**Hand-over after the visit to the university's robotics course**

The course lab wants a small wheeled battlebot with a motor-driven horn that turns at its nose. Students build it, drive it against each other and repair it. They need ten a year.

**Use**
- Indoor bouts of three minutes, five on one charge, on painted plywood with 1 mm steps at the joints.
- At least 0.35 m/s, and it must turn on the spot.
- The horn's tip must lift 0.1 kg right round its turn and reach at least 45 mm ahead of everything else. It should unsettle an opponent and not hurt a hand, so its tip stays below 0.4 m/s.
- Knocks of 100 N: backward on the horn's tip as it points ahead, sideways on whatever carries the horn at its axis, and inward on the middle of the side and rear walls.
- Students will pick it up by its top.
- The lecturer wants the works visible from above and below.

**Limits**
- 500 x 400 x 220 mm with the horn at any angle, to fit the lab's lockers.
- 3 kg at most.
- Materials and bought parts for about 150 euros, without the battery.

**Must fit**
- The lab's lithium packs: 11.1 V, 2200 mAh, 105 x 32 x 22 mm, 170 g, with an XT60 plug and a four-pole balance plug. Heights vary by 1 mm either way. The pack comes out for charging.
- 2.4 GHz radio control.

**Safety**
- One switch cuts all power. It is reached with the robot on its wheels, from the side away from the horn.
- No motor may run at power-up.

**Who makes it**
The university's own digital fabrication workshop. Its largest flat piece is 600 x 400 mm. Ten robots a year will not pay for moulds, and assembly is by students with hand tools. A broken horn must be replaceable without scrapping the body.

---

## What the bouts ask

I size for the full 3 kg, or 29.4 N. Coordinates run rearward from the wheel axis. The centre of mass should lie about 70 mm ahead of it. The hard cases are turning on the spot, the 1 mm floor joints, 0.1 kg on a level tooth, and the 100 N knocks.

## Two wheels inside the body

| Choice | Taken | Alternative and why it loses |
|---|---|---|
| Support | two driven wheels and a rolling marble | four driven wheels: two more gearmotors against the 150 euros, and tyres that scrub in turns |
| Wheel position | in openings, inside the side panels | outside: a 100 N knock on the rim bends the 6 mm shaft with 100 x 51 / 21.2 = 240 MPa |
| Nose support | marble turning under a PTFE pad | fixed slider: at friction 0.3 it takes nearly all the steering torque |
| Arms | stacked sheet | milled block: thick stock and machine time |
| Horn drive | gear pair, 40 to 18 | horn on the motor shaft: too little torque, and a tip speed of 0.66 m/s |

Two plates, 316 x 350 mm and 60 mm apart, carry everything. They are clear, so the works can be seen. The axle lies midway between them, so one wheel opening serves both. The wheels are 102 mm over the tread and leave 18 mm under the lower plate.

## Driving and steering

Each 12 V gearmotor gives 0.12 N m rated and 0.36 N m peak. Behind the driver it turns at 80 rpm, which gives 0.43 m/s before the load slows it.

The marble sits 186 mm ahead of the axle and carries 29.4 x 70 / 186 = 11 N. The wheels can turn the robot with 2 x 0.12 / 0.051 x 0.133 = 0.63 N m. A fixed slider would take 11 x 0.3 x 0.186 = 0.61 N m. The marble slips on PTFE at about 0.1, which takes 0.20 N m; rubbing on its cup may bring that to about 0.4 N m.

A 1 mm step asks 6.1 N of push from a 16 mm ball. The motors give 4.7 N rated and 14 N peak, and the tread grips to about 11 N at a friction of 0.6. Steps therefore need peak torque, and the marble's rubbing on pad and cup adds to the push. If it sticks, a larger marble must replace it, in a new seat let into the lower plate, since marble and pad already fill the 18 mm below.

The wheel overhangs on the gearbox's own bush. A printed bracket clamps the motor's neck, and a saddle of three sheets supports the can.

## Lifting with a cheap motor

A small plastic gearmotor fits the price. At 120:1 it gives 0.045 N m rated. The load asks 0.98 N x 78.7 mm / 2.22 / 0.9 = 0.039 N m of the pinion. The 48:1 version would give only 0.018 N m. The horn turns at 36 rpm, with 0.30 m/s at its tip.

The gear has 40 teeth, whose tips turn 31.5 mm from the axis. With 54 they would turn at 42 mm and leave the horn only 37 of its 45 mm of reach.

At stall the tooth pushes with about 4 N, or less once a clutch slips first. It disturbs an opponent and cannot lift one.

The shaft lies 28 mm ahead of the plates and 104 mm above the floor. The horn's swing clears the lower plate's front edge by about 9 mm and the skid's screw ends by about 7 mm.

## A wooden shaft between two bearings

The shaft is a 7.94 mm beech dowel in two 8 x 24 x 8 bearings, 120 mm apart. A 100 N knock bends it with 100 x 51 x 69 / 120 = 2,930 N mm, or 60 MPa. Beech breaks at about 105. Steel would be stronger; beech is cheaper, lighter and easily cut by students.

A flat runs in from each end, and the round length left between the flats stops horn and gear. The horn is bedded in epoxy, so a broken dowel takes the horn with it: eight cut layers and a piece of rod.

## Arms from sheet

Each arm has eight 3 mm layers at its root and five at its nose, 24 and 15 mm thick. A laser cannot hold a bearing fit, so the three seat layers are cut small and bored to 24.02 mm. They are cemented on the bearing itself, which lines them up. The motor's screw holes are cut in the same layers and set the gear mesh.

Two M4 screws per arm pull on steel bar nuts. At 0.8 N m each pulls about 1,000 N, and the nut presses on the acrylic with 1,000 / 92 mm² = 11 MPa.

## A cover that comes off

Sheet varies up to 3.4 mm, so a friction-fit cover would be loose or stuck. The five panels are cemented into the top plate, and their lower tabs drop into notches in the bottom plate's edge. Five lugs take M3 screws from below.

## Materials and processes

| Pieces | Material | Process and what it asks |
|---|---|---|
| Plates, tunnel | clear acrylic | laser; 3.4 mm slots |
| Panels, saddles, arms, horn | black acrylic | laser; thickness by stacking |
| Wheels, brackets, skid seat, switch holder, gear guard | PETG | filament printing; a flat face for the bed, supports only under the wheel's edge |
| Cover lugs | transparent ABS | filament printing; acrylic cement welds it |
| Gear, pinion | PA12 | nylon powder printing; recesses need no supports |
| Weapon shaft | beech | sawn dowel, two milled flats |
| Arm nuts | mild steel S235 | sawn, drilled, tapped |
| Carrier board | FR4 | one copper side |

None needs a mould, and the largest flat piece, 316 x 350 mm, fits the workshop's 600 x 400. Motors, bearings, modules, marble, pad, belts and screws are bought.

## Power and wiring

The pack lies in a tunnel between a bulkhead and a strap. A 6 mm foam pad in a 4 mm gap takes packs 21 to 23 mm high. Current passes a 4 A fuse, a cell protection module and the main switch. With all motors stalled the robot draws 3 A, so 2.2 Ah lasts 44 minutes.

The weapon has its own 6 V regulator and a 0.4 A fuse that trips on a lasting stall. Pull-downs hold the controller's five motor signals low at power-up. Wires loop under the top plate, and none crosses a moving joint.

## Assembly and service

1. Bolt the skid and switch to the bottom plate.
2. Cement the arms round their bearings and nuts; fit the weapon motor, pinion and guard.
3. Put horn and gear on the dowel, slide on the arms, and bolt them down.
4. Fit the saddles and the wheel drives.
5. Build the tunnel, load the pack, and wire the boards.
6. Screw on the cover.

Hand tools, cement and a soldering iron do all this.

Charging means undoing five screws, the strap and two plugs. A new horn takes the same five screws, the four arm screws, the weapon motor's two leads and the gear's locking screw.

## Check against the brief

| Target | Verdict |
|---|---|
| 500 x 400 x 220 mm | met: 423 x 350 x 183, horn at its worst angles |
| 3 kg | met by estimate: about 2.5 kg |
| 0.35 m/s | to be tested: 0.43 without load, and the marble's drag takes part of the margin |
| Turn on the spot | met: about 0.4 of 0.63 N m |
| 1 mm joints | to be tested; needs more than rated torque |
| Lift 0.1 kg | to be tested: 0.039 of 0.045 N m is needed, and the bearings' seals take part of the rest. If they take too much, shielded bearings must replace them |
| Reach 45 mm, tip below 0.4 m/s | met: 56 mm beyond the arms, and 78.7 - 31.5 = 47 mm beyond the gear beside the horn; 0.30 m/s |
| Knock on tooth | missed for want of a clutch. The dowel bends with 60 MPa, but the force can pass 12 mm off the axis. Its 1.2 N m is over three times stall torque: it may strip the motor's gears and twists the dowel near its limit. With the horn upright the same knock would bring 7.9 N m, which neither can hold. A clutch between gear and dowel must slip above the 0.08 N m of the lift plus the bearings' drag, and below stall torque. Its friction faces, its spring and the room for them beside the gear have to be worked out, and its slip tried. A held horn then no longer stalls the motor, so whether the fuse still saves it from overheating must be tested |
| Knock on arm | to be tested. The screw pair needs 100 x 83 / 13.5 = 615 N of its 2,000 N, most of it at the front screw, and creep in the acrylic lowers that pull. The plate bends too; its stress beside the arms' slots has to be worked out |
| Knock on walls | about 17 MPa as a steady force, of the 70 or so at which acrylic breaks; sharp blows to be tested, since acrylic is brittle |
| Lifting by the top | met: 30 N on one lug gives 0.2 MPa in its joint, and a cemented one holds several |
| Five bouts | met: 15 of 44 minutes |
| Pack, radio | met: the tunnel takes all pack heights; 2.4 GHz controller |
| Works visible | partly missed: both plates are clear, and so is the tunnel, since a black one would hide the pack from above and the boards on its lid from below. But boards and pack still cover each other. The boards must move from the lid to the bottom plate behind the wheel motors, and new ways have to be worked out for all their leads |
| Switch, power-up | met: the switch cuts every load and is reached through a finger hole in the rear panel; pull-downs |
| Horn replaceable | met: the arms unbolt and the body stays |
| 150 euros | not costed, so the parts list must be priced before release; sheet parts, the plastic weapon motor, the dowel and the marble serve it |

Bare gears could draw a finger into their mesh. A clear printed guard under the weapon motor's screws closes round the pinion to 1 mm from the gear's teeth, and it lies behind the gear's front. Its right end and the rest of the gear's rim stay open, so the hazard remains. A wall must close that end and a cover the rim, with only 47.2 - 45 = 2.2 mm for gap and cover ahead of the gear. Until then hands stay away while the switch is on.

The clutch, the moved boards and the closed guard aren't in the model that follows yet. All three hold up its release.

design.py (build123d, millimetres) builds the pieces and their assembly, and ends with product, the parts list, where each made piece names the folder of its shop programs. Its other words: bodies: what moves as one, the first standing still; joins: how the copies of a body hold; joints: a tree, each at 0 in the pose drawn; holds_by: the pair that keeps a setting, or hand, or load; couples: gears, screws, belts and cables; rolls: how it runs on the floor; cables: drawn only; order: each copy with the way it comes from, and how far; show: about six seconds of the product at work; slack: loose by nature, but captive; along: threaded on before the wire is fixed; in_place: wound, tied or threaded where it sits; yearly: how many are made in a year; spec: the ratings, loads, sizes and flows of such a product; drives: what moves each axis; tools: tool points with their payload. Part 1 of 3:

FILE: design.py
"""Battlebot"Rhino": two driven wheels, a marble castor, and a geared horn between two laminated arms. Forward is -x, left is -y."""
import math

from build123d import *


# ---- Sheet and joints
SHEET = 3  # every plate, panel and layer
PLAY = 0.2  # of a tab along its slot, and of a pin or shaft in a cut or printed hole
SLOT_W = 3.4  # takes the sheet at its thickest
TAB_LEAD, LEAD_IN = 0.5, 0.4  # chamfers on tabs, and on bores and hubs
SHOULDER = 3  # beside a panel's tab
M3_CLEAR, M4_CLEAR = 3.4, 4.5
INSERT_D, INSERT_L, INSERT_DEPTH, BELLY_BOLT_L = 4, 6, 8, 10  # M3 heat-set inserts and their screws from below

# ---- Plates and panels
AXLE_Z = 51
GAP = 60  # between the plates
DECK_TOP = AXLE_Z - GAP / 2
DECK_Z = DECK_TOP - SHEET
ROOF_Z = DECK_TOP + GAP
REAR_X, FRONT_X, HALF_WIDTH = 120, -196, 175
CORNER_CUT = 85  # at 45 degrees
REAR_RADIUS, FRONT_RADIUS = 60, 40
NOTCH_X, NOTCH_HALF = -107.5, 72  # the top plate's opening clears the arms at their thickest
OPENING_L, OPENING_W = 144, 39  # for the wheels
PANEL_INSET = 4  # from the plate's edge to the middle of a panel
REAR_PANEL, SIDE_PANEL, CORNER_PANEL = 240, 160, 86
SIDE_PANEL_X = -14
COVER_LUG_W, COVER_LUG_L, COVER_LUG_H = 24, 12, 14  # a screwed lug on each panel holds the cover, since a laser can't hold a friction fit
PEG_W, PEG_H, SIDE_LUG_X = 10, 4, 52  # the lug's peg in its panel

# ---- Wheel drives
WHEEL_D, WHEEL_W, WHEEL_Y, WHEEL_EDGE = 100, 25, 133, 8
HUB_D, HUB_Y, HUB_BORE = 10, 107.5, 6.2
CROSS_Y, CROSS_HOLE, CROSS_SCREW = 112.5, 3.2, 10
TREAD_W, TREAD_BACK, TREAD_TOOTH, TREAD_TEETH = 6, 0.65, 0.75, 157  # GT2 belt, 2 mm pitch, teeth outward
TREAD_SEAT = AXLE_Z - TREAD_TOOTH - TREAD_BACK
BRACKET_Y, BRACKET_T, BRACKET_W = 90, 6, 59
LUG_L, LUG_H, LUG_TIP, LUG_ROOT = 14, 5, 10, 14
BOLT_X, BOLT_YS, BOLT_L = 26, (80, 87), 14
GEARBOX_D, GEARBOX_L = 37, 20
CAN_D, CAN_L, CAP_L = 32, 16.5, 2.5
NECK_D, NECK_L, NECK_PITCH = 14, 13, 1.5  # M14 x 1.5
DRIVE_SHAFT_D, DRIVE_SHAFT_END = 6, 36.5
MOTOR_TAB_X, MOTOR_TAB_T, MOTOR_TAB_W, MOTOR_TAB_L = 11, 0.6, 3, 3
CAP_KEY_W, CAP_KEY_L = 4, 2
SLEEVE_WALL, SLEEVE_RUN, SLEEVE_GRIP = 0.3, 4, 0.04  # heat-shrink tube on the solder tabs
SADDLE_W, SADDLE_H, SADDLE_Y, SADDLE_LAYERS = 43, 26, 54, 3
WASHER_T, NECK_NUT_T = 0.5, 7

# ---- Arms
HORN_X, HORN_Z = -224, 104  # the weapon shaft
ARM_Y = 46  # inner face
POCKET_LAYERS, SEAT_LAYERS = 3, 3
SEAT_Y = ARM_Y + POCKET_LAYERS * SHEET
STOP_Y = SEAT_Y + SEAT_LAYERS * SHEET
COVER_Y = STOP_Y + SHEET
ARM_T = COVER_Y + SHEET - ARM_Y
NOSE_R, BACK_SLOPE, KNEE_X, KNEE_R, BACK_R, ROOT_X = 23, 20, -127, 25, 190, -58
CHEEK_LEAN, CHEEK_R = -14, 15  # front of the short layers, which leans forward round the weapon motor
ARM_TABS = ((-143.5, 35), (-77, 30))  # middle, length
BEARING_D, BEARING_BORE, BEARING_W = 24, 8, 8  # 628 ball bearing
BEARING_SEAT, BEARING_RELIEF = 24.02, 21  # bored for a sliding fit; clears the inner ring and the seal
ARM_BOLT_XS, ARM_BOLT_D, ARM_BOLT_L, ARM_WASHER_T = (-180, -109), 4, 20, 1  # M4 from below, tightened to 0.8 N m
ARM_BOLT_Y = (SEAT_Y + STOP_Y) / 2
ARM_NUT_Z, ARM_NUT_L, ARM_NUT_W, ARM_NUT_T = 9, 16, 8, 4  # steel bar nuts, above the arm's foot
ARM_SLOT_R = 0.7
ARM_SLOT_W = ARM_T / SHEET * SLOT_W + 2 * ARM_SLOT_R  # eight sheets at their thickest lie between the round corners
ARM_SLOT_Y = ARM_BOLT_Y - SLOT_W / 2
ARM_PINS = ((-183, 58), (-85, 35))  # x and z of the pins on which the layers are stacked
NUT_WELL = 9.5  # takes the socket for the weapon motor's nuts

# ---- Weapon
MODULE, PRESSURE_ANGLE, BACKLASH, FACE = 1.5, 20, 0.4, 12.5
GEAR_TEETH, PINION_TEETH = 40, 18  # the gear's tips stay 45 mm behind the horn's
CENTRES, MESH_ANGLE = MODULE * (GEAR_TEETH + PINION_TEETH) / 2, 18
PINION_X = HORN_X + CENTRES * math.cos(math.radians(MESH_ANGLE))
PINION_Z = HORN_Z - CENTRES * math.sin(math.radians(MESH_ANGLE))
GEAR_Y, PINION_Y = -12.5, -15  # right faces
GEAR_HUB_D, GEAR_HUB_L = 14.5, 6.2
HUB_MIDDLE = FACE + GEAR_HUB_L / 2
GEAR_RIM, GEAR_WEB, GEAR_RIB, GEAR_RIBS = 3, 3, 1.6, 6
LOCK_PILOT, LOCK_SCREW = 2.4, 9.5
LOCK_BOSS_D, LOCK_BOSS_H = 6, 12  # under the gear's hub, so that its screw has two diameters of thread
DOWEL_D, DOWEL_CHAMFER, DOWEL_BORE = 7.94, 0.5, 8.2  # 5/16 inch dowel rod
DOWEL_FLAT, END_FLOAT = 7.2, 1  # across the driving flat on its underside; from each end to the arm's cover layer
DOWEL_L = 2 * (COVER_Y - END_FLOAT)
FLAT_R = DOWEL_FLAT - DOWEL_D / 2
HORN_Y, HORN_LAYERS = 21, 8  # right face
HORN_T = HORN_LAYERS * SHEET
TOOTH, CREST, HEEL, WAIST = (78, 12), (62, 36), (36, 53), (-6, 9)  # half of the horn's outline
HORN_EDGE = 0.8
STACK_PIN_D, STACK_PIN_HOLE, STACK_PIN_AT, STACK_PIN_ANGLE = 3, 3.2, 52, 30
PINION_TURN = 180 - MESH_ANGLE + 360 / PINION_TEETH  # a pinion tooth points into a gap of the gear
GEAR_TURN = -MESH_ANGLE + 2.5 * 360 / GEAR_TEETH
TT_FRONT, TT_CASE_REAR, TT_REAR, TT_W, TT_T, TT_CORNER = 11.3, -26.3, -50, 22.5, 18.8, 7  # TT gearmotor, 70 x 22.5 x 18.8, about its shaft
TT_CAN_D, TT_CAN_FLATS, TT_CAP_L = 20, 15, 4
TT_SHAFT_D, TT_FLATS, TT_SHAFT_L, TT_COLLAR_D = 5.4, 3.7, 10, 7
TT_HOLE_X, TT_HOLE_Y, TT_HOLE_D = -20.5, 8.75, 3
TT_LUG_END, TT_LUG_W, TT_LUG_T, TT_TAB_Y = 17, 5.4, 3, 4
TT_BUSH_END, TT_BUSH_D, TT_PEG_X, TT_PEG_D = -53, 10, -11, 4
TT_BOLT_L = 35  # two M3 screws through guard, gearbox and arm
GUARD_GAP, GUARD_T, GUARD_L, GUARD_RING, GUARD_FOOT = 1, 2, 28, 9, 25.5  # round the pinion; a closed ring up to the gear's left face

# ---- Skid
SKID_X, MARBLE_D, SKID_SEAT_D, SKID_SEAT_H = -186, 16, 20, 14
SKID_BOLT_Y, SKID_EAR_W = 14, 10
SKID_PAD_T = DECK_Z - MARBLE_D

# ---- Battery tunnel
TUNNEL_FRONT, TUNNEL_REAR, TUNNEL_W, TUNNEL_H = -57, 58, 42, 26
TUNNEL_TAB_X, TUNNEL_TAB_L = 28, 20
FINGER_XS, FINGER_L = (-28, 40), 10
WALL_Y = (TUNNEL_W - SHEET) / 2
LID_Z = DECK_TOP + TUNNEL_H
LID_TOP = LID_Z + SHEET
PACK_L, PACK_W, PACK_H, PACK_X = 105, 32, 22, 24.5
PACK_FRONT, PACK_REAR = PACK_X - PACK_L / 2, PACK_X + PACK_L / 2
FOAM_L, FOAM_W, FOAM_T = 40, 24, 6  # squeezed by a third; takes packs 21 to 23 high
BULKHEAD_X, BULKHEAD_TAB = PACK_FRONT - SHEET / 2, 12  # the pack's front stop
LEAD_NOTCH_W, LEAD_NOTCH_H = 20, 13  # passes the XT60 plug
STRAP_X, STRAP_W, STRAP_T, STRAP_SLOT, STRAP_LAP = 47, 12, 1, 3, 11  # the pack's rear stop

# ---- Supply
SWITCH_X, SWITCH_Y, SWITCH_Z = 108.5, 45, 40  # KCD1 rocker switch, sunk behind the rear panel
SWITCH_CUT_L, SWITCH_CUT_W, SWITCH_PANEL, SWITCH_DEPTH, ROCKER_TILT = 19.2, 13, 2, 12.5, 10
SWITCH_TAB_XS, SWITCH_TAB_T, SWITCH_TAB_W, SWITCH_TAB_L = (0, -7), 0.8, 4.8, 7.5
HOLDER_W, HOLDER_H, HOLDER_L, HOLDER_FLOOR, HOLDER_BOLT_X, HOLDER_BOLT_Z = 28, 30, 14, 10, 8, 8
FINGER_HOLE_W, FINGER_HOLE_H, FINGER_HOLE_R = 26, 20, 6
FUSE_X, FUSE_L, FUSE_W, FUSE_T, WEAPON_FUSE_Z = -47, 16, 10, 4, 34  # sleeved, on the tunnel's walls ahead of the pack
CUTOFF_X, CUTOFF_L, CUTOFF_W = -10, 36, 16  # on the tunnel's right wall, under the carrier
CUTOFF_PAD_X, CUTOFF_PAD_Y, CUTOFF_PAD, CUTOFF_TAP_AT = 15.5, 4, 2.6, (-5, 6)
REGULATOR_X, REGULATOR_Y, REGULATOR_L, REGULATOR_W = -43, -7.5, 22, 17  # under the tunnel's lid, ahead of the pack
REGULATOR_PAD_X, REGULATOR_PAD_Y, REGULATOR_PAD = 9.5, 6.5, 2
LOAD_WIRE, MAIN_WIRE = 1.6, 2.2  # over the insulation

# ---- Electronics
PITCH, PIN_D, PIN_L, PIN_HOLE, PINS = 2.54, 0.64, 6, 1.0, 7  # 0.1 inch headers
HOUSING, CONTACT_D, CONTACT_BORE, CONTACT_SLIT, CONTACT_DEPTH = 2.5, 1.4, 0.6, 0.3, 6.5
BOARD_T, TAPE_T, SOCKET_H, HEADER_H, PLUG_L = 1.6, 2, 8.5, 2.5, 14
CARRIER_X, CARRIER_Y, CARRIER_W, CARRIER_L, CARRIER_R = -18.5, 2, 24, 61, 4
CARRIER_HOLE, CARRIER_HOLE_X, CARRIER_HOLE_Y = 2.2, 6.2, 26
CONTROLLER_ROW, SIGNAL_ROW, RAIL_ROW = 3 * PITCH, 14.5, 20.5
SOCKET_ROWS = (-RAIL_ROW, -SIGNAL_ROW, -CONTROLLER_ROW, CONTROLLER_ROW, SIGNAL_ROW, RAIL_ROW)
LEAD_HOLE = 0.8
DISC_PITCH, DISC_ROWS = 5, (4.2, 0.7)  # two capacitors under the controller
DISCS = [((-3 * PITCH, y), (DISC_PITCH - 3 * PITCH, y)) for y in DISC_ROWS]
CONTROLLER_L, CONTROLLER_W, CONTROLLER_T = 21, 17.8, 1.2  # Seeed XIAO
DRIVER_X, DRIVER_Y, DRIVER_TURN, DRIVER_SIZE, DRIVER_HOLES = 25.5, -1, -30, 43, 37  # L298N module
DRIVER_OUT_X, DRIVER_OUT_Y, DRIVER_IN_X, DRIVER_IN_Y = -7, 17.2, -17.5, 7.7
DRIVER_HEADER_X, DRIVER_HEADER_Y = -19.5, -1.8
POLE, BLOCK_W, BLOCK_H, ENTRY_Z = 5, 7.6, 10, 4  # screw terminals
MOSFET_X, MOSFET_Y, MOSFET_TURN, MOSFET_L, MOSFET_W = -73, -25.5, 21.5, 32, 24
MOSFET_BLOCK_XS, MOSFET_BLOCK_Y, MOSFET_HEADER_X = (-8.5, 2.5), 3.5, 9.5
ANTENNA_X, ANTENNA_Y, ANTENNA_TURN, ANTENNA_L, ANTENNA_W = 35.5, -36.5, -27, 38, 14
XT60_AT, XT60_W, XT60_T, XT60_PITCH = (-72, 39, 60), 15.6, 8, 7.2
XT60_GRIP, XT60_NOSE, XT60_BODY, XT60_CAP = 8, 7.5, 16, 5
BALANCE_X, BALANCE_Y, BALANCE_TURN, BALANCE_L, BALANCE_W, BALANCE_H = -80, 33, 145, 7.5, 12.4, 4
BALANCE_PITCH, BALANCE_KEY, BALANCE_WALL, BALANCE_SOCKET_L = 2.5, 0.8, 0.6, 6  # the JST XH socket that takes the cells' taps

UP = (Align.CENTER, Align.CENTER, Align.MIN)
DOWN = (Align.CENTER, Align.CENTER, Align.MAX)
SIDES = (1, -1)


def polar(length, degrees):
    return length * math.cos(math.radians(degrees)), length * math.sin(math.radians(degrees))


def opposite(point):
    return -point[0], -point[1]


def tab(middle, edge, length, way):
    """Corners of a tab with lead-ins that stands up (1) or down (-1) from an edge."""
    half, tip, lead = length / 2, edge + way * SHEET, way * TAB_LEAD
    corners = [(-half, edge), (half, edge), (half, tip - lead), (half - TAB_LEAD, tip), (TAB_LEAD - half, tip), (-half, tip - lead)]
    return [(middle + x, y) for x, y in corners[::way]]


# ---------------------------------------------------------------- Body

CORNER_INSET = PANEL_INSET * math.cos(math.radians(45))
CORNER_X, CORNER_Y = FRONT_X + CORNER_CUT / 2 + CORNER_INSET, HALF_WIDTH - CORNER_CUT / 2 - CORNER_INSET
PANELS = {  # length: x, y and heading of each copy, with the outside on its left
    REAR_PANEL: [(REAR_X - PANEL_INSET, 0, -90)],
    SIDE_PANEL: [(SIDE_PANEL_X, side * (HALF_WIDTH - PANEL_INSET), 90 - side * 90) for side in SIDES],
    CORNER_PANEL: [(CORNER_X, side * CORNER_Y, 90 - side * 45) for side in SIDES],
}
COVER_LUGS = [*PANELS[REAR_PANEL], *[(SIDE_LUG_X, y, heading) for _, y, heading in PANELS[SIDE_PANEL]], *PANELS[CORNER_PANEL]]
COVER_BOLTS = [tuple(Vector(x, y) + Vector(polar((SHEET + COVER_LUG_L) / 2, heading - 90)))[:2] for x, y, heading in COVER_LUGS]
HOLDER_BOLTS = [(SWITCH_X - HOLDER_BOLT_Z, SWITCH_Y + side * HOLDER_BOLT_X) for side in SIDES]
BOLTS = [(end * BOLT_X, side * y) for side in SIDES for end in SIDES for y in BOLT_YS]
SKID_BOLTS = [(SKID_X, side * SKID_BOLT_Y) for side in SIDES]
ARM_BOLTS = [(x, side * ARM_BOLT_Y) for side in SIDES for x in ARM_BOLT_XS]


def plate_sketch(slot_width):
    """What the two plates share: outline, wheel openings, slots and bracket holes."""
    with BuildSketch() as plate:
        half = [(REAR_X, HALF_WIDTH), (FRONT_X + CORNER_CUT, HALF_WIDTH), (FRONT_X, HALF_WIDTH - CORNER_CUT)]
        Polygon(*half, *[(x, -y) for x, y in reversed(half)], align=None)
        fillet(plate.vertices().filter_by(lambda v: v.X < 0), FRONT_RADIUS)
        fillet(plate.vertices().group_by(Axis.X)[-1], REAR_RADIUS)
        with Locations((0, WHEEL_Y), (0, -WHEEL_Y)):
            SlotOverall(OPENING_L, OPENING_W, mode=Mode.SUBTRACT)
        for length, places in PANELS.items():
            with Locations(*[Location((x, y), heading) for x, y, heading in places]), Locations((0, (slot_width - SHEET) / 2)):
                Rectangle(length - 2 * SHOULDER + PLAY, slot_width, mode=Mode.SUBTRACT)  # the tab bears on the inner wall, which takes the knocks
        with Locations((TUNNEL_TAB_X, WALL_Y), (TUNNEL_TAB_X, -WALL_Y)):
            Rectangle(TUNNEL_TAB_L + PLAY, SLOT_W, mode=Mode.SUBTRACT)
        with Locations(*BOLTS):
            Circle(M3_CLEAR / 2, mode=Mode.SUBTRACT)
    return plate.sketch


def make_bottom_plate():
    with BuildPart() as plate:
        extrude(plate_sketch(2 * PANEL_INSET), amount=SHEET)  # the slots open outward: the panels cover the edge, and no thin rim meets a wedge
        with BuildSketch():
            for x, length in ARM_TABS:
                with Locations(*[(x, side * ARM_SLOT_Y) for side in SIDES]):
                    RectangleRounded(length + PLAY, ARM_SLOT_W, ARM_SLOT_R)
            with Locations(*ARM_BOLTS):
                Circle(M4_CLEAR / 2)
            with Locations(*COVER_BOLTS, *HOLDER_BOLTS, *SKID_BOLTS):
                Circle(M3_CLEAR / 2)
        extrude(amount=SHEET, mode=Mode.SUBTRACT)
    return plate.part


def make_top_plate():
    with BuildPart() as plate:
        extrude(plate_sketch(SLOT_W), amount=SHEET)
        with BuildSketch():
            with Locations((FRONT_X, 0)):
                RectangleRounded(2 * (NOTCH_X - FRONT_X), 2 * NOTCH_HALF, SHEET / 2)
        extrude(amount=SHEET, mode=Mode.SUBTRACT)
    return plate.part


def panel(length, lug_x=0.0):
    """Cemented into the top plate; the lower tab drops into the bottom plate's edge."""
    with BuildPart() as part:
        with BuildSketch():
            Rectangle(length, GAP)
            for way in SIDES:
                Polygon(*tab(0, way * GAP / 2, length - 2 * SHOULDER, way), align=None)
            with Locations((lug_x, (COVER_LUG_H - GAP) / 2)):
                SlotOverall(PEG_W + PLAY, PEG_H + PLAY, mode=Mode.SUBTRACT)  # takes the lug's peg
        extrude(amount=SHEET)
    return part.part


def make_rear_panel():
    with BuildPart() as part:
        add(panel(REAR_PANEL))
        with BuildSketch():
            with Locations((-SWITCH_Y, SWITCH_Z - AXLE_Z)):
                RectangleRounded(FINGER_HOLE_W, FINGER_HOLE_H, FINGER_HOLE_R)  # a finger reaches the main switch here
        extrude(amount=SHEET, mode=Mode.SUBTRACT)
    return part.part


def make_side_panel():
    return panel(SIDE_PANEL, SIDE_LUG_X - SIDE_PANEL_X)


def make_corner_panel():
    return panel(CORNER_PANEL)


def insert_hole():
    """For a heat-set insert that goes in along +y from the origin."""
    with BuildPart() as hole:
        with Locations(Plane.ZX):
            Cylinder(INSERT_D / 2, INSERT_DEPTH, align=UP)
    return hole.part


def make_cover_lug():
    """Stands on the bottom plate at y = 0; its top face and peg are solvent-welded to the panel."""
    with BuildPart() as lug:
        with Locations((0, COVER_LUG_H / 2)):
            Box(COVER_LUG_W, COVER_LUG_H, COVER_LUG_L, align=UP)
        chamfer(lug.edges().filter_by(Axis.Y).group_by(Axis.Z)[0], COVER_LUG_L / 2)
        with BuildSketch(Plane.XY.offset(COVER_LUG_L)):
            with Locations((0, COVER_LUG_H / 2)):
                SlotOverall(PEG_W, PEG_H)
        extrude(amount=SHEET)
        chamfer(lug.edges().group_by(Axis.Z)[-1], LEAD_IN)
        with Locations((0, 0, COVER_LUG_L / 2)):
            add(insert_hole(), mode=Mode.SUBTRACT)
    return lug.part


def make_tunnel_wall():
    with BuildPart() as wall:
        with BuildSketch():
            with Locations((TUNNEL_FRONT, 0)):
                Rectangle(TUNNEL_REAR - TUNNEL_FRONT, TUNNEL_H, align=Align.MIN)
            Polygon(*tab(TUNNEL_TAB_X, 0, TUNNEL_TAB_L, -1), align=None)
            for x in FINGER_XS:
                Polygon(*tab(x, TUNNEL_H, FINGER_L, 1), align=None)
            with Locations((BULKHEAD_X + (SLOT_W - SHEET) / 2, TUNNEL_H / 2)):
                Rectangle(SLOT_W, BULKHEAD_TAB + PLAY, mode=Mode.SUBTRACT)  # the bulkhead's tab bears on the front of this slot
            with Locations((STRAP_X - STRAP_SLOT / 2, PACK_H / 2)):
                SlotOverall(STRAP_W + STRAP_SLOT + 1, STRAP_SLOT, rotation=90, mode=Mode.SUBTRACT)  # for the strap
        extrude(amount=SHEET)
    return wall.part


def make_tunnel_bulkhead():
    inside = TUNNEL_W - 2 * SHEET
    with BuildPart() as bulkhead:
        with BuildSketch():
            Rectangle(inside, TUNNEL_H)
            for way in SIDES:
                Polygon(*tab(0, way * inside / 2, BULKHEAD_TAB, way), rotation=90, align=None)
            with Locations((0, -TUNNEL_H / 2)):
                RectangleRounded(LEAD_NOTCH_W, 2 * LEAD_NOTCH_H, SHEET, mode=Mode.SUBTRACT)
        extrude(amount=SHEET)
    return bulkhead.part


def make_tunnel_lid():
    with BuildPart() as lid:
        with BuildSketch():
            with Locations(((TUNNEL_FRONT + TUNNEL_REAR) / 2, 0)):
                Rectangle(TUNNEL_REAR - TUNNEL_FRONT, TUNNEL_W)
            with Locations(*[(x, side * WALL_Y) for x in FINGER_XS for side in SIDES]):
                Rectangle(FINGER_L + PLAY, SLOT_W, mode=Mode.SUBTRACT)
        extrude(amount=SHEET)
    return lid.part


def make_skid_seat():
    """Screwed to the plate at z = 0; marble and pad go in from there, and the mouth is too narrow to let them out."""
    centre, room = DECK_Z - MARBLE_D / 2, MARBLE_D / 2 + PLAY
    with BuildPart() as seat:
        Cylinder(SKID_SEAT_D / 2, SKID_SEAT_H, align=UP)
        chamfer(seat.edges().group_by(Axis.Z)[-1], 1.5)
        with BuildSketch():
            SlotOverall(2 * SKID_BOLT_Y + SKID_EAR_W, SKID_EAR_W, rotation=90)
            with GridLocations(0, 2 * SKID_BOLT_Y, 1, 2):
                Circle(M3_CLEAR / 2, mode=Mode.SUBTRACT)
        extrude(amount=LUG_H)  # ears
        with BuildSketch(Plane.XZ):
            with Locations((0, centre)):
                Circle(room)
            Polygon((0, 0), (room + LEAD_IN, 0), (room, LEAD_IN), (room, centre), (0, centre), align=None)
            Rectangle(SKID_SEAT_D, SKID_SEAT_H, align=Align.MIN, mode=Mode.INTERSECT)
        revolve(axis=Axis.Z, mode=Mode.SUBTRACT)
    return seat.part


def make_skid_pad():
    with BuildPart() as pad:
        Cylinder(MARBLE_D / 2, SKID_PAD_T, align=UP)
    return pad.part


def make_marble():
    with BuildPart() as marble:
        Sphere(MARBLE_D / 2)
    return marble.part


# ---------------------------------------------------------------- Wheel drives

def make_wheel():
    """The inner face looks toward +z."""
    hub_end = WHEEL_Y - HUB_Y
    with BuildPart() as wheel:
        Cylinder(WHEEL_D / 2, WHEEL_W)
        fillet(wheel.edges().filter_by(GeomType.CIRCLE), WHEEL_EDGE)
        with BuildSketch(Plane.XZ):
            half = (TREAD_W + PLAY) / 2
            Polygon((TREAD_SEAT, half), (TREAD_SEAT, -half), (TREAD_SEAT + 1, -half - 1), (TREAD_SEAT + 1, half + 1), align=None)  # groove for the tread
        revolve(axis=Axis.Z, mode=Mode.SUBTRACT)
        Cylinder(HUB_D / 2, hub_end, align=UP)
        fillet(wheel.edges(Select.LAST).filter_by(GeomType.CIRCLE).sort_by(Axis.Z)[0], 1)
        with Locations((0, 0, hub_end)):
            Cylinder(HUB_BORE / 2, BRACKET_Y + DRIVE_SHAFT_END - HUB_Y, align=DOWN, mode=Mode.SUBTRACT)
        chamfer(wheel.edges().group_by(Axis.Z)[-1], LEAD_IN)
        with BuildSketch(Plane.XZ):
            with Locations((0, WHEEL_Y - CROSS_Y)):
                Circle(CROSS_HOLE / 2)
        extrude(amount=HUB_D, both=True, mode=Mode.SUBTRACT)
    return wheel.part


def make_tread():
    land = TREAD_SEAT + TREAD_BACK
    with BuildPart() as tread:
        with BuildSketch():
            Circle(land)
            with PolarLocations(0, TREAD_TEETH, start_angle=270):
                Polygon((land - 0.1, -0.7), (AXLE_Z, -0.3), (AXLE_Z, 0.3), (land - 0.1, 0.7), align=None)
            Circle(TREAD_SEAT, mode=Mode.SUBTRACT)
        extrude(amount=TREAD_W / 2, both=True)
    return tread.part


def make_motor_bracket():
    """About the motor's axis; the motor seats on z = 0 and lies at +z, the plate is at -y."""
    foot = -GAP / 2
    with BuildPart() as bracket:
        with BuildSketch():
            Circle(BRACKET_W / 2)
            Rectangle(BRACKET_W, GAP / 2, align=(Align.CENTER, Align.MAX))
            Circle(NECK_D / 2 + PLAY, mode=Mode.SUBTRACT)
        extrude(amount=-BRACKET_T)
        chamfer(bracket.edges().filter_by(GeomType.CIRCLE).group_by(SortBy.RADIUS)[0], LEAD_IN)
        with BuildSketch(Plane.XZ.offset(-foot)):
            edge = BRACKET_W / 2
            Polygon((edge, 0), (edge, LUG_L), (edge - LUG_TIP, LUG_L), (edge - LUG_ROOT, 0), align=None)
            with Locations(*[(BOLT_X, BRACKET_Y - y) for y in BOLT_YS]):
                Circle(M3_CLEAR / 2, mode=Mode.SUBTRACT)
            mirror(about=Plane.YZ)
        extrude(amount=LUG_H, dir=(0, 1, 0))
    return bracket.part


def make_motor_saddle():
    with BuildPart() as saddle:
        with BuildSketch():
            Rectangle(SADDLE_W, SADDLE_H, align=(Align.CENTER, Align.MIN))
            with Locations((0, GAP / 2)):
                Circle(CAN_D / 2 + 0.05, mode=Mode.SUBTRACT)
        extrude(amount=SHEET)
    return saddle.part


def make_drive_gearbox():
    with BuildPart() as case:
        Cylinder(GEARBOX_D / 2, GEARBOX_L, align=DOWN)
        fillet(case.edges().filter_by(GeomType.CIRCLE), 0.8)
        with BuildSketch(Plane.XY.offset(-2.5)):
            Circle(GEARBOX_D)
            Circle(GEARBOX_D / 2 - 0.3, mode=Mode.SUBTRACT)
        extrude(amount=-0.3, mode=Mode.SUBTRACT)  # seam of the front cover
        with Locations((0, 0, 1 - GEARBOX_L)), PolarLocations(GEARBOX_D / 2, 4, start_angle=45):
            Box(1.2, 2.4, GEARBOX_L - 4, align=UP)  # ribs over the cover's screws
        Cylinder(NECK_D / 2, NECK_L, align=UP)
        chamfer(case.edges().group_by(Axis.Z)[-1], 0.8)
        with Locations((0, 0, NECK_L)):
            Hole(DRIVE_SHAFT_D / 2 + 0.03, 2 * NECK_L)
        with PolarLocations(GEARBOX_D / 2 - 4, 4, start_angle=45):
            Hole(2, 1.5)  # wells of the cover's screws
    return case.part


def make_drive_can():
    with BuildPart() as can:
        with Locations((0, 0, -GEARBOX_L)):
            Cylinder(CAN_D / 2, CAN_L, align=DOWN)
        fillet(can.edges().group_by(Axis.Z)[-1], 1)
        with Locations((0, 0, -GEARBOX_L - CAN_L)):
            Box(CAP_KEY_W, CAN_D, CAP_KEY_L, align=UP, mode=Mode.SUBTRACT)  # notches for the end cap's keys
    return can.part


def make_drive_end_cap():
    front = -GEARBOX_L - CAN_L
    with BuildPart() as cap:
        with Locations((0, 0, front)):
            Cylinder(CAN_D / 2 - 0.3, CAP_L, align=DOWN)
            Box(CAP_KEY_W, CAN_D - 1, CAP_KEY_L, align=UP)  # keys
        with Locations((0, 0, front - CAP_L)):
            Cylinder(3.5, 3.5, align=DOWN)  # rear bush
            Box(CAP_KEY_W, CAN_D - 3, 1.2, align=DOWN)  # brush holders
            with GridLocations(2 * MOTOR_TAB_X, 0, 2, 1):
                Box(MOTOR_TAB_T, MOTOR_TAB_W, MOTOR_TAB_L, align=DOWN)  # solder tabs
        chamfer(cap.edges().group_by(Axis.Z)[0], 0.6)
    return cap.part


def sleeve(thickness, width, length, wire):
    """Heat-shrink tube over a solder tab that stands on z = 0, and over the end of its wire."""
    with BuildPart() as tube:
        with BuildSketch():
            SlotOverall(width + 4 * SLEEVE_WALL, wire + 2 * SLEEVE_WALL, rotation=90)
        extrude(amount=length + 2 * SLEEVE_WALL)
        Cylinder(wire / 2 + SLEEVE_WALL, length + SLEEVE_RUN, align=UP)
        Box(thickness - SLEEVE_GRIP, width - SLEEVE_GRIP, length, align=UP, mode=Mode.SUBTRACT)
        with Locations((0, 0, length)):
            Cylinder(wire / 2, SLEEVE_RUN, align=UP, mode=Mode.SUBTRACT)
    return tube.part


def make_motor_sleeve():
    return sleeve(MOTOR_TAB_T, MOTOR_TAB_W, MOTOR_TAB_L, LOAD_WIRE)


def make_drive_shaft():
    with BuildPart() as shaft:
        with Locations((0, 0, DRIVE_SHAFT_END)):
            Cylinder(DRIVE_SHAFT_D / 2, DRIVE_SHAFT_END + NECK_L - 0.1, align=DOWN)
        chamfer(shaft.edges().group_by(Axis.Z)[-1], 0.5)
        with BuildSketch(Plane.XZ):
            with Locations((0, CROSS_Y - BRACKET_Y)):
                Circle(1.5)  # tapped M3
        extrude(amount=DRIVE_SHAFT_D, both=True, mode=Mode.SUBTRACT)
    return shaft.part


# ---------------------------------------------------------------- Arms, drawn about the weapon shaft

MOTOR_IN_ARM = Location((PINION_X - HORN_X, PINION_Z - HORN_Z), 180 - MESH_ANGLE)
TT_HOLES = [(TT_HOLE_X, side * TT_HOLE_Y) for side in SIDES]


def arm_sketch(long):
    """Outline of a layer with its tabs: the long ones reach round the shaft, the short ones lean forward from the plate's front edge."""
    foot, toe, root = DECK_TOP - HORN_Z, FRONT_X - HORN_X, ROOT_X - HORN_X
    crown = polar(NOSE_R, 90 - BACK_SLOPE)
    on_back = lambda x: (x, crown[1] - (x - crown[0]) * math.tan(math.radians(BACK_SLOPE)))
    knee = on_back(KNEE_X - HORN_X)
    chin = polar(NOSE_R, math.degrees(math.atan2(foot, toe) - math.acos(NOSE_R / math.hypot(toe, foot))))
    cheek = on_back(toe + CHEEK_LEAN)
    with BuildSketch() as arm:
        with BuildLine():
            Line((toe, foot), (root, foot))
            RadiusArc((root, foot), knee, -BACK_R)
            if long:
                Line(knee, crown)
                ThreePointArc(crown, (-NOSE_R, 0), chin)
                Line(chin, (toe, foot))
            else:
                Polyline(knee, cheek, (toe, foot))
        make_face()
        fillet(arm.vertices().sort_by_distance(knee)[0], KNEE_R)
        if not long:
            fillet(arm.vertices().sort_by_distance(cheek)[0], CHEEK_R)
        for x, length in ARM_TABS:
            Polygon(*tab(x - HORN_X, foot, length, -1), align=None)
        with Locations(*[(x - HORN_X, z - HORN_Z) for x, z in ARM_PINS]):
            Circle(STACK_PIN_HOLE / 2, mode=Mode.SUBTRACT)
    return arm.sketch


def make_arm_seat_layer():
    """The three of an arm are slid over the bearing one by one and cemented there, so the ring itself lines up their bores."""
    with BuildPart() as layer:
        extrude(arm_sketch(long=True), amount=SHEET, dir=(0, 0, 1))
        Hole(BEARING_SEAT / 2)
        chamfer(layer.edges(Select.LAST).filter_by(GeomType.CIRCLE).sort_by(Axis.Z)[-1], LEAD_IN)
        with BuildSketch():
            with Locations(*[(x - HORN_X, DECK_TOP - HORN_Z) for x in ARM_BOLT_XS]):
                SlotOverall(2 * ARM_BOLT_L, M4_CLEAR, rotation=90)
                with Locations((0, ARM_NUT_Z + ARM_NUT_T / 2 + PLAY)):
                    SlotCenterToCenter(ARM_NUT_L + PLAY, ARM_NUT_T + 2 * PLAY)
        extrude(amount=SHEET, mode=Mode.SUBTRACT)  # ways of the screws and pockets of their nuts
        with Locations(MOTOR_IN_ARM):
            with Locations(*TT_HOLES):
                Hole(M3_CLEAR / 2)
            with Locations((TT_PEG_X, 0)):
                Hole(TT_PEG_D / 2 + PLAY)
    return layer.part


def make_arm_cover_layer():
    with BuildPart() as layer:
        extrude(arm_sketch(long=True), amount=SHEET, dir=(0, 0, 1))
        with Locations(MOTOR_IN_ARM), Locations(*TT_HOLES):
            Hole(NUT_WELL / 2)
    return layer.part


def make_arm_stop_layer():
    with BuildPart() as layer:
        add(make_arm_cover_layer())
        Hole(BEARING_RELIEF / 2)
    return layer.part


def make_arm_nut():
    """A bar that spreads the screw's pull over the seat layers."""
    with BuildPart() as nut:
        Box(ARM_NUT_L, ARM_NUT_W, ARM_NUT_T, align=UP)
        Hole(ARM_BOLT_D / 2)  # tapped M4
    return nut.part


def tt_sketch(rear, room=0.0):
    """Outline of the weapon motor's case, from its rounded front back to rear."""
    with BuildSketch() as case:
        with Locations(((TT_FRONT + rear) / 2, 0)):
            Rectangle(TT_FRONT - rear + 2 * room, TT_W + 2 * room)
        fillet(case.vertices().group_by(Axis.X)[-1], TT_CORNER + room)
    return case.sketch


def make_arm_pocket_layer():
    with BuildPart() as layer:
        extrude(arm_sketch(long=False), amount=SHEET, dir=(0, 0, 1))
        with BuildSketch(MOTOR_IN_ARM):
            add(tt_sketch(TT_REAR, PLAY))
            with Locations((TT_FRONT, 0)):
                SlotOverall(2 * (TT_LUG_END - TT_FRONT + PLAY), TT_LUG_W + 2 * PLAY)  # room for the motor's lug
            with Locations((TT_REAR, 0)):
                RectangleRounded(2 * (TT_REAR - TT_BUSH_END + 2 * PLAY), TT_BUSH_D + 2, SHEET / 2)  # and for its rear bush
        extrude(amount=SHEET, mode=Mode.SUBTRACT)
    return layer.part


def ring(outside, inside, width, chamfered=0.0):
    with BuildPart() as part:
        Cylinder(outside / 2, width)
        if chamfered:
            chamfer(part.edges().filter_by(GeomType.CIRCLE), chamfered)
        Hole(inside / 2)
    return part.part


def make_bearing_outer_ring():
    return ring(BEARING_D, 20.4, BEARING_W, 0.3)


def make_bearing_seals():
    return ring(20.4, 12.6, BEARING_W - 0.6)


def make_bearing_inner_ring():
    return ring(12.5, BEARING_BORE, BEARING_W)


# ---------------------------------------------------------------- Weapon

def dowel_bore_sketch(turn=0.0):
    """Takes the dowel with its flat, which looks toward -y before the turn."""
    with BuildSketch() as bore:
        Circle(DOWEL_BORE / 2)
        with Locations(Rot(0, 0, turn)), Locations((0, -FLAT_R - (DOWEL_BORE - DOWEL_D) / 2)):
            Rectangle(DOWEL_BORE, DOWEL_BORE, align=(Align.CENTER, Align.MAX), mode=Mode.SUBTRACT)
    return bore.sketch


def make_horn_layer():
    with BuildPart() as layer:
        with BuildSketch() as outline:
            with BuildLine():
                ThreePointArc(TOOTH, CREST, HEEL)
                ThreePointArc(HEEL, WAIST, opposite(TOOTH))
                ThreePointArc(opposite(TOOTH), opposite(CREST), opposite(HEEL))
                ThreePointArc(opposite(HEEL), opposite(WAIST), TOOTH)
            make_face()
            fillet(outline.vertices(), HORN_EDGE)
            add(dowel_bore_sketch(), mode=Mode.SUBTRACT)
        extrude(amount=SHEET)
        with PolarLocations(STACK_PIN_AT, 2, start_angle=STACK_PIN_ANGLE):
            Hole(STACK_PIN_HOLE / 2)
    return layer.part


COLLAR = (HORN_T - HORN_Y, -GEAR_Y)  # along the dowel: the length left round, against which horn and gear stop


def make_weapon_shaft():
    """A flat runs in from each end; it lies along the horn, where a knock on a tooth bends the dowel least."""
    with BuildPart() as shaft:
        Cylinder(DOWEL_D / 2, DOWEL_L)
        chamfer(shaft.edges().filter_by(GeomType.CIRCLE), DOWEL_CHAMFER)
        for z, end in zip(COLLAR, (Align.MAX, Align.MIN)):
            with Locations((0, -FLAT_R, z)):
                Box(DOWEL_D, DOWEL_D, DOWEL_L, align=(Align.CENTER, Align.MAX, end), mode=Mode.SUBTRACT)
    return shaft.part


def gear_sketch(teeth):
    """Involute spur teeth, the first on +x; each gear gives half of the backlash."""
    pitch_r, angle = MODULE * teeth / 2, math.radians(PRESSURE_ANGLE)
    base_r, tip_r, root_r = pitch_r * math.cos(angle), pitch_r + MODULE, pitch_r - 1.25 * MODULE
    involute = lambda a: math.tan(a) - a
    half = lambda r: math.degrees((math.pi * MODULE - BACKLASH) / (4 * pitch_r) + involute(angle) - involute(math.acos(base_r / r)))
    start_r = max(base_r, root_r - 0.1)
    flanks = [[polar(r, side * half(r)) for r in (start_r, pitch_r, tip_r)] for side in SIDES]
    feet = [polar(root_r - 1, side * half(start_r)) for side in SIDES]
    with BuildSketch() as tooth:
        with BuildLine():
            ThreePointArc(*flanks[0])
            ThreePointArc(*flanks[1])
            ThreePointArc(flanks[0][2], (tip_r, 0), flanks[1][2])
            Polyline(flanks[0][0], *feet, flanks[1][0])
        make_face()
    with BuildSketch() as gear:
        Circle(root_r)
        with PolarLocations(0, teeth):
            add(tooth.sketch)
    return gear.sketch


def gear_blank(teeth, window):
    """Toothed rim, middle web with ribs and windows, and a hub on +z."""
    recess_r = MODULE * (teeth / 2 - 1.25) - GEAR_RIM
    with BuildPart() as gear:
        extrude(gear_sketch(teeth), amount=FACE, dir=(0, 0, 1))
        with BuildSketch(Plane.XY, Plane.XY.offset((FACE + GEAR_WEB) / 2)):
            Circle(recess_r)
            Circle(GEAR_HUB_D / 2, mode=Mode.SUBTRACT)
            with PolarLocations(recess_r, GEAR_RIBS, start_angle=180 / GEAR_RIBS):
                Rectangle(2 * recess_r, GEAR_RIB, mode=Mode.SUBTRACT)
        extrude(amount=(FACE - GEAR_WEB) / 2, mode=Mode.SUBTRACT)
        with PolarLocations((recess_r + GEAR_HUB_D / 2) / 2, GEAR_RIBS):
            Hole(window / 2, FACE)
        Cylinder(GEAR_HUB_D / 2, FACE + GEAR_HUB_L, align=UP)
        chamfer(gear.edges().group_by(Axis.Z)[-1], LEAD_IN)
    return gear.part


def make_gear():
    screw_plane = Plane.XZ.rotated((0, 0, -GEAR_TURN))
    with BuildPart() as gear:
        add(gear_blank(GEAR_TEETH, window=12))
        with BuildSketch(screw_plane):
            with Locations((0, HUB_MIDDLE)):
                Circle(LOCK_BOSS_D / 2)
        extrude(amount=LOCK_BOSS_H)
        extrude(dowel_bore_sketch(-GEAR_TURN), amount=FACE + GEAR_HUB_L, dir=(0, 0, 1), mode=Mode.SUBTRACT)
        chamfer(gear.edges(Select.LAST).group_by(Axis.Z)[0], LEAD_IN)
        with BuildSketch(screw_plane):
            with Locations((0, HUB_MIDDLE)):
                Circle(LOCK_PILOT / 2)  # the locking screw bears on the flat
        extrude(amount=GEAR_HUB_D, mode=Mode.SUBTRACT)
    return gear.part


def make_pinion():
    with BuildPart() as pinion:
        extrude(gear_sketch(PINION_TEETH), amount=FACE, dir=(0, 0, 1))  # too small for a recess
        Cylinder(GEAR_HUB_D / 2, FACE + GEAR_HUB_L, align=UP)
        chamfer(pinion.edges().group_by(Axis.Z)[-1], LEAD_IN)
        Cylinder(GEAR_HUB_D / 2, GEAR_HUB_L, align=DOWN)
        chamfer(pinion.edges().group_by(Axis.Z)[0], LEAD_IN)
        with BuildSketch():
            Circle((TT_SHAFT_D + PLAY) / 2)
            Rectangle(TT_FLATS + PLAY, GEAR_HUB_D, mode=Mode.INTERSECT)  # the TT shaft's two flats
        extrude(amount=FACE + GEAR_HUB_L, both=True, mode=Mode.SUBTRACT)
        chamfer(pinion.faces().sort_by(Axis.Z)[-1].inner_wires()[0].edges(), LEAD_IN)
        with BuildSketch(Plane.YZ):
            with Locations((0, HUB_MIDDLE)):
                Circle(LOCK_PILOT / 2)
        extrude(amount=GEAR_HUB_D, mode=Mode.SUBTRACT)
    return pinion.part


def make_gear_guard():
    """Stands on the weapon motor's face, about its shaft; past the closed ring it opens for the gear, which lies toward +x."""
    pinion_room, gear_room = (MODULE * (teeth / 2 + 1) + GUARD_GAP for teeth in (PINION_TEETH, GEAR_TEETH))
    with BuildPart() as guard:
        Cylinder(pinion_room + GUARD_T, GUARD_L, align=UP)
        with Locations((CENTRES, 0, GUARD_RING)):
            Cylinder(gear_room, GUARD_L, align=UP, mode=Mode.SUBTRACT)
        Box(GUARD_FOOT, GUARD_FOOT, GUARD_T, align=(Align.MAX, Align.CENTER, Align.MIN))  # foot under the motor's screws
        with Locations(*TT_HOLES):
            Hole(M3_CLEAR / 2)
        Hole(pinion_room)
    return guard.part


def tt_can_sketch():
    with BuildSketch() as can:
        with Locations((0, TT_T / 2)):
            Circle(TT_CAN_D / 2)
            Rectangle(TT_CAN_D, TT_CAN_FLATS, mode=Mode.INTERSECT)
    return can.sketch


def make_weapon_gearbox():
    """The side that is screwed on lies on z = 0, the shaft points to +z, the can lies at -x."""
    with BuildPart() as case:
        extrude(tt_sketch(TT_CASE_REAR), amount=TT_T)
        fillet(case.faces().sort_by(Axis.Z)[-1].edges().filter_by(lambda e: e.center().X > TT_CASE_REAR + 1), 1)
        with BuildSketch(Plane.YZ.offset(TT_CASE_REAR)):
            with Locations((0, TT_T / 2)):
                Circle(TT_W / 2)
                Rectangle(TT_W, TT_T - 1, mode=Mode.INTERSECT)
        extrude(amount=TT_REAR - TT_CASE_REAR)  # sleeve round the can
        extrude(Plane.YZ.offset(TT_CASE_REAR) * tt_can_sketch(), amount=TT_REAR - TT_CASE_REAR, mode=Mode.SUBTRACT)
        with Locations((TT_REAR, 0, TT_T / 2)):
            Box(24, 2 * TT_W, 8, mode=Mode.SUBTRACT)  # windows in the sleeve
        with Locations((TT_REAR, 0, TT_T)):
            Box(2 * TT_CAP_L, 3 * TT_TAB_Y, 4, mode=Mode.SUBTRACT)  # way for the tabs
        with BuildSketch(Plane.XY.offset((TT_T + TT_LUG_T) / 2 + 0.5)):
            add(tt_sketch(TT_CASE_REAR + 1, 1))
            add(tt_sketch(TT_CASE_REAR - 1, -0.3), mode=Mode.SUBTRACT)
        extrude(amount=0.3, mode=Mode.SUBTRACT)  # seam of the two halves
        with BuildSketch(Plane.XZ.offset(TT_W / 2), Plane.XZ.offset(0.2 - TT_W / 2)):
            with Locations((-1, TT_T / 2)):
                Circle(2.5)
                Circle(2, mode=Mode.SUBTRACT)
        extrude(amount=-0.2, mode=Mode.SUBTRACT)  # moulded rings on the edges
        with BuildSketch(Plane.XY.offset((TT_T - TT_LUG_T) / 2)):
            with Locations((TT_FRONT, 0)):
                SlotOverall(2 * (TT_LUG_END - TT_FRONT), TT_LUG_W)
            with Locations((TT_LUG_END - TT_LUG_W / 2, 0)):
                Circle(TT_HOLE_D / 2, mode=Mode.SUBTRACT)
        extrude(amount=TT_LUG_T)  # front lug
        with Locations((TT_PEG_X, 0)):
            Cylinder(TT_PEG_D / 2, 2, align=DOWN)  # locating peg
        with Locations((TT_CASE_REAR - 2, 0, TT_T - 0.5)):
            Box(3, 5, 2.5, align=UP)  # catch
        with Locations(*TT_HOLES):
            Hole(TT_HOLE_D / 2, TT_T)
        with Locations((0, 0, TT_T)):
            Hole(TT_SHAFT_D / 2 + 0.05, TT_T - 2)
    return case.part


def make_weapon_can():
    with BuildPart() as can:
        extrude(Plane.YZ.offset(TT_CASE_REAR) * tt_can_sketch(), amount=TT_REAR + TT_CAP_L - TT_CASE_REAR)
    return can.part


def make_weapon_end_cap():
    with BuildPart() as cap:
        extrude(Plane.YZ.offset(TT_REAR) * tt_can_sketch(), amount=TT_CAP_L)
        with BuildSketch(Plane.YZ.offset(TT_REAR)):
            with Locations((0, TT_T / 2)):
                Circle(TT_BUSH_D / 2)
        extrude(amount=TT_BUSH_END - TT_REAR)  # rear bush
        with Locations(*[(TT_REAR + 1, side * TT_TAB_Y, (TT_T + TT_CAN_FLATS) / 2) for side in SIDES]):
            Box(0.5, 2.2, 3.5, align=UP)  # solder tabs
    return cap.part


def make_weapon_motor_shaft():
    collar = SEAT_Y + PINION_Y - FACE - GEAR_HUB_L
    with BuildPart() as shaft:
        with BuildSketch(Plane.XY.offset(collar)):
            Circle(TT_SHAFT_D / 2)
            Rectangle(TT_FLATS, TT_SHAFT_D, mode=Mode.INTERSECT)
        extrude(amount=TT_SHAFT_L)
        chamfer(shaft.edges().group_by(Axis.Z)[-1], 0.4)
        with Locations((0, 0, collar)):
            Cylinder(TT_COLLAR_D / 2, collar - TT_T - 0.1, align=DOWN)
            Cylinder(TT_SHAFT_D / 2, collar - 2.1, align=DOWN)
    return shaft.part


# ---------------------------------------------------------------- Supply

def block(length, width, height, edge=0.0):
    with BuildPart() as part:
        Box(length, width, height, align=UP)
        if edge:
            fillet(part.edges(), edge)
    return part.part


def make_pack():
    return block(PACK_L, PACK_W, PACK_H, 2.5)


def make_pack_pad():
    return block(FOAM_L, FOAM_W, FOAM_T)


def make_pack_strap():
    """Round the pack's rear; each end goes out through a slot in the tunnel's wall and is pressed back on the strap."""
    side, wall, lap_end = PACK_W / 2 + STRAP_T, TUNNEL_W / 2, PACK_REAR - 2
    lap = lap_end - STRAP_LAP
    with BuildPart() as strap:
        with BuildSketch() as band:
            with Locations((STRAP_X - STRAP_T, 0)):
                Rectangle(PACK_REAR - STRAP_X + 2 * STRAP_T, 2 * side, align=(Align.MIN, Align.CENTER))
            fillet(band.vertices().group_by(Axis.X)[-1], 2)
            with Locations((PACK_X, 0)):
                RectangleRounded(PACK_L, PACK_W, 2 - STRAP_T, mode=Mode.SUBTRACT)
            Polygon((STRAP_X - STRAP_T, side), (STRAP_X, side), (STRAP_X, wall), (TUNNEL_REAR, wall), (lap, side), (lap_end, side), (lap_end, side + STRAP_T),
                    (lap, side + STRAP_T), (TUNNEL_REAR, wall + STRAP_T), (STRAP_X - STRAP_T, wall + STRAP_T), align=None)
            mirror(about=Plane.XZ)
        extrude(amount=STRAP_W / 2, both=True)
    return strap.part


def make_switch_holder():
    """The switch snaps into the thin wall on z = 0; the floor stands on the bottom plate at y = 0."""
    with BuildPart() as holder:
        with Locations((0, HOLDER_H / 2)):
            Box(HOLDER_W, HOLDER_H, HOLDER_L, align=UP)
        fillet(holder.edges().filter_by(Axis.Z).group_by(Axis.Y)[-1], SWITCH_PANEL)
        with Locations((0, HOLDER_FLOOR, SWITCH_PANEL)):
            Box(HOLDER_W - 2 * SWITCH_PANEL, HOLDER_H - HOLDER_FLOOR - SWITCH_PANEL, HOLDER_L, align=(Align.CENTER, Align.MIN, Align.MIN), mode=Mode.SUBTRACT)
        with Locations((0, SWITCH_Z - DECK_TOP)):
            Box(SWITCH_CUT_L + PLAY, SWITCH_CUT_W, SWITCH_PANEL, align=UP, mode=Mode.SUBTRACT)
        with Locations(*[(side * HOLDER_BOLT_X, 0, HOLDER_BOLT_Z) for side in SIDES]):
            add(insert_hole(), mode=Mode.SUBTRACT)
    return holder.part

def make_switch_housing():
    """The rim seats on z = 0, the rocker faces +z."""
    with BuildPart() as housing:
        with BuildSketch():
            RectangleRounded(21, 15, 1)
        extrude(amount=2)
        Box(SWITCH_CUT_L - 0.3, SWITCH_CUT_W - 0.3, SWITCH_DEPTH, align=DOWN)
        with BuildSketch(Plane.XZ):
            end = SWITCH_CUT_L / 2 - 0.2
            Polygon((end, -1.5), (end, -8), (end + 0.75, -2.9), align=None)  # snap wedges, whose slopes take up the wall's thickness
            mirror(about=Plane.YZ)
        extrude(amount=3, both=True)
        with Locations((0, 0, -4.6)):
            Box(SWITCH_CUT_L - 2.3, SWITCH_CUT_W - 1.7, 8, align=UP, mode=Mode.SUBTRACT)
        with Locations(*[(x, 0, -SWITCH_DEPTH) for x in SWITCH_TAB_XS]):
            Box(SWITCH_TAB_T, SWITCH_TAB_W, SWITCH_TAB_L, align=DOWN)  # tabs
        with Locations(Plane.XZ), Locations((0, 1)):
            Cylinder(0.65, SWITCH_CUT_W - 0.8, mode=Mode.SUBTRACT)  # the rocker's pivots
    return housing.part


def make_switch_sleeve():
    return sleeve(SWITCH_TAB_T, SWITCH_TAB_W, SWITCH_TAB_L, MAIN_WIRE)


def make_switch_rocker():
    reach = SWITCH_CUT_L / 2 - 1.3
    rise = 1.3 + reach * math.tan(math.radians(ROCKER_TILT))
    with BuildPart() as rocker:
        with BuildSketch(Plane.XZ):
            Circle(reach)
            Polygon((0, 1.3), (-reach, rise), (-reach, -2), (reach, -2), (reach, rise), align=None, mode=Mode.INTERSECT)
        extrude(amount=SWITCH_CUT_W / 2 - 1, both=True)
        with Locations(Plane.XZ):
            Cylinder(0.6, SWITCH_CUT_W - 0.9)
    return rocker.part


def make_fuse():
    return block(FUSE_L, FUSE_W, FUSE_T, 1.5)  # disc and both solder joints in their sleeve, a lead at each end


def make_weapon_fuse():
    return make_fuse()


def make_cutoff_board():
    with BuildPart() as board:
        with BuildSketch():
            RectangleRounded(CUTOFF_L, CUTOFF_W, 1)
        extrude(amount=BOARD_T)
        with Locations((0, 0, BOARD_T)):
            with Locations((8, 0)), GridLocations(0, 7, 1, 2):
                Box(6.5, 6, 2.3, align=UP)  # transistors
            with Locations((-5, -2)):
                Box(5, 4.4, 1.1, align=UP)  # monitor of the three cells
    return board.part


def make_cutoff_pads():
    with BuildPart() as pads:
        with Locations((0, 0, BOARD_T)):
            with GridLocations(2 * CUTOFF_PAD_X, 2 * CUTOFF_PAD_Y, 2, 2):
                Box(CUTOFF_PAD, CUTOFF_PAD, CUTOFF_PAD, align=UP)  # B+ and B-, P+ and P-
            with Locations(CUTOFF_TAP_AT), GridLocations(BALANCE_PITCH, 0, 2, 1):
                Box(1.8, CUTOFF_PAD, CUTOFF_PAD, align=UP)  # taps B1 and B2
    return pads.part


def make_regulator_board():
    with BuildPart() as board:
        with BuildSketch():
            RectangleRounded(REGULATOR_L, REGULATOR_W, 1)
        extrude(amount=BOARD_T)
        with Locations((0, 0, BOARD_T)):
            with Locations((3, 0)):
                Box(7, 7, 3, align=UP)  # choke
            with Locations((-4.5, 0)):
                Box(4, 5, 1.5, align=UP)  # MP1584
    return board.part


def make_regulator_pads():
    with BuildPart() as pads:
        with Locations((0, 0, BOARD_T)), GridLocations(2 * REGULATOR_PAD_X, 2 * REGULATOR_PAD_Y, 2, 2):
            Box(REGULATOR_PAD, REGULATOR_PAD, REGULATOR_PAD, align=UP)
    return pads.part


def xt60_sketch(inset=0.0):
    """The XT60 section, keyed by two cut corners."""
    with BuildSketch() as section:
        Rectangle(XT60_W - 2 * inset, XT60_T - 2 * inset)
        chamfer(section.vertices().group_by(Axis.X)[0], 2.5 - inset / 2)
    return section.sketch


def make_pack_plug():
    with BuildPart() as plug:
        extrude(xt60_sketch(), amount=-XT60_GRIP)
        extrude(xt60_sketch(1), amount=XT60_NOSE)
        with Locations((1, XT60_T / 2, -XT60_GRIP / 2), (1, -XT60_T / 2, -XT60_GRIP / 2)):
            Box(9, 1, XT60_GRIP - 3, mode=Mode.SUBTRACT)  # finger grips
    return plug.part


def make_harness_plug():
    with BuildPart() as plug:
        extrude(xt60_sketch(), amount=XT60_BODY)
        extrude(xt60_sketch(1.01), amount=XT60_NOSE + PLAY, mode=Mode.SUBTRACT)
        with Locations((1, XT60_T / 2, XT60_BODY - 4), (1, -XT60_T / 2, XT60_BODY - 4)):
            Box(9, 1, 5, mode=Mode.SUBTRACT)  # finger grips
    return plug.part


def make_harness_plug_cap():
    with BuildPart() as cap:
        extrude(Plane.XY.offset(XT60_BODY) * xt60_sketch(), amount=XT60_CAP)
        chamfer(cap.faces().sort_by(Axis.Z)[-1].edges(), 0.8)
    return cap.part


def make_balance_plug():
    with BuildPart() as plug:
        Box(BALANCE_L, BALANCE_W, BALANCE_H, align=UP)
        with Locations((1.5, 0, BALANCE_H)), GridLocations(0, BALANCE_PITCH, 1, 4):
            Box(3, 1.2, 1.6, mode=Mode.SUBTRACT)  # windows of the contacts
        with Locations((0, 0, BALANCE_H)), GridLocations(0, BALANCE_W - 2, 1, 2):
            Box(BALANCE_L, BALANCE_KEY, BALANCE_KEY, align=UP)  # keys
    return plug.part


def make_balance_socket():
    """About the middle of the plug that it takes."""
    with BuildPart() as socket:
        with Locations((BALANCE_SOCKET_L / 2, 0, -BALANCE_WALL)):
            Box(BALANCE_SOCKET_L, BALANCE_W + 2 * BALANCE_WALL, BALANCE_H + BALANCE_KEY + 2 * BALANCE_WALL, align=UP)
        Box(BALANCE_L, BALANCE_W - 0.02, BALANCE_H, align=UP, mode=Mode.SUBTRACT)
        with Locations((0, 0, BALANCE_H)), GridLocations(0, BALANCE_W - 2, 1, 2):
            Box(BALANCE_L, BALANCE_KEY + PLAY, BALANCE_KEY, align=UP, mode=Mode.SUBTRACT)  # keyways
    return socket.part


# ---------------------------------------------------------------- Boards

PIN_XS = [(k - (PINS - 1) / 2) * PITCH for k in range(PINS)]
CARRIER_HOLES = [(end * CARRIER_HOLE_X, side * CARRIER_HOLE_Y) for end in SIDES for side in SIDES]


def make_carrier_board():
    with BuildPart() as board:
        with BuildSketch():
            RectangleRounded(CARRIER_W, CARRIER_L, CARRIER_R)
            with Locations(*CARRIER_HOLES):
                Circle(CARRIER_HOLE / 2, mode=Mode.SUBTRACT)
            with Locations(*[(x, y) for x in PIN_XS for y in SOCKET_ROWS]):
                Circle(PIN_HOLE / 2, mode=Mode.SUBTRACT)
            with Locations(*[lead for leads in DISCS for lead in leads]):
                Circle(LEAD_HOLE / 2, mode=Mode.SUBTRACT)
        extrude(amount=BOARD_T)
    return board.part


def housing(count, height):
    """A connector's plastic, with a row of cavities along x."""
    with BuildPart() as part:
        Box((count - 1) * PITCH + HOUSING, HOUSING, height, align=UP)
        with GridLocations(PITCH, 0, count, 1):
            Hole(CONTACT_D / 2)
    return part.part


def jaws(height, mouth_z):
    """A contact whose slit end springs open for a pin."""
    with BuildPart() as contact:
        Cylinder(CONTACT_D / 2, height, align=UP)
        with Locations((0, 0, mouth_z)):
            Cylinder(CONTACT_BORE / 2, 2 * CONTACT_DEPTH, mode=Mode.SUBTRACT)
            Box(CONTACT_SLIT, HOUSING, 2 * CONTACT_DEPTH, mode=Mode.SUBTRACT)
    return contact.part


def make_pin_socket():
    return housing(PINS, SOCKET_H)


def make_socket_contact():
    with BuildPart() as contact:
        add(jaws(SOCKET_H - 0.8, SOCKET_H))
        Cylinder(0.4, 3, align=DOWN)  # solder tail
    return contact.part


def make_controller_board():
    """Stands on its two pin headers; the USB socket looks toward -x."""
    with BuildPart() as board:
        with BuildSketch(Plane.XY.offset(HEADER_H)):
            RectangleRounded(CONTROLLER_L, CONTROLLER_W, 2)
        extrude(amount=CONTROLLER_T)
        with GridLocations(0, 2 * CONTROLLER_ROW, 1, 2):
            Box(PINS * PITCH, HOUSING, HEADER_H, align=UP)
    return board.part


def make_controller_fittings():
    with BuildPart() as fittings:
        with GridLocations(PITCH, 2 * CONTROLLER_ROW, PINS, 2):
            Cylinder(PIN_D / 2, PIN_L, align=DOWN)
        with Locations((0, 0, HEADER_H + CONTROLLER_T)):
            with Locations((1.5, 0)):
                Box(11, 12, 2, align=UP)  # radio shield
            with Locations((8.8, -4.5)):
                Cylinder(1.2, 2, align=UP)  # U.FL socket
            with GridLocations(PITCH, 2 * CONTROLLER_ROW, PINS, 2):
                Cone(0.8, 0.3, 1, align=UP)  # solder
        with BuildSketch(Plane.YZ.offset(-CONTROLLER_L / 2 - 1.2)):
            with Locations((0, HEADER_H + CONTROLLER_T + 1.6)):
                SlotOverall(9, 3.2)
                SlotOverall(8.4, 2.6, mode=Mode.SUBTRACT)  # USB-C
        extrude(amount=7.3)
    return fittings.part


def make_jumper_plug():
    return housing(1, PLUG_L)
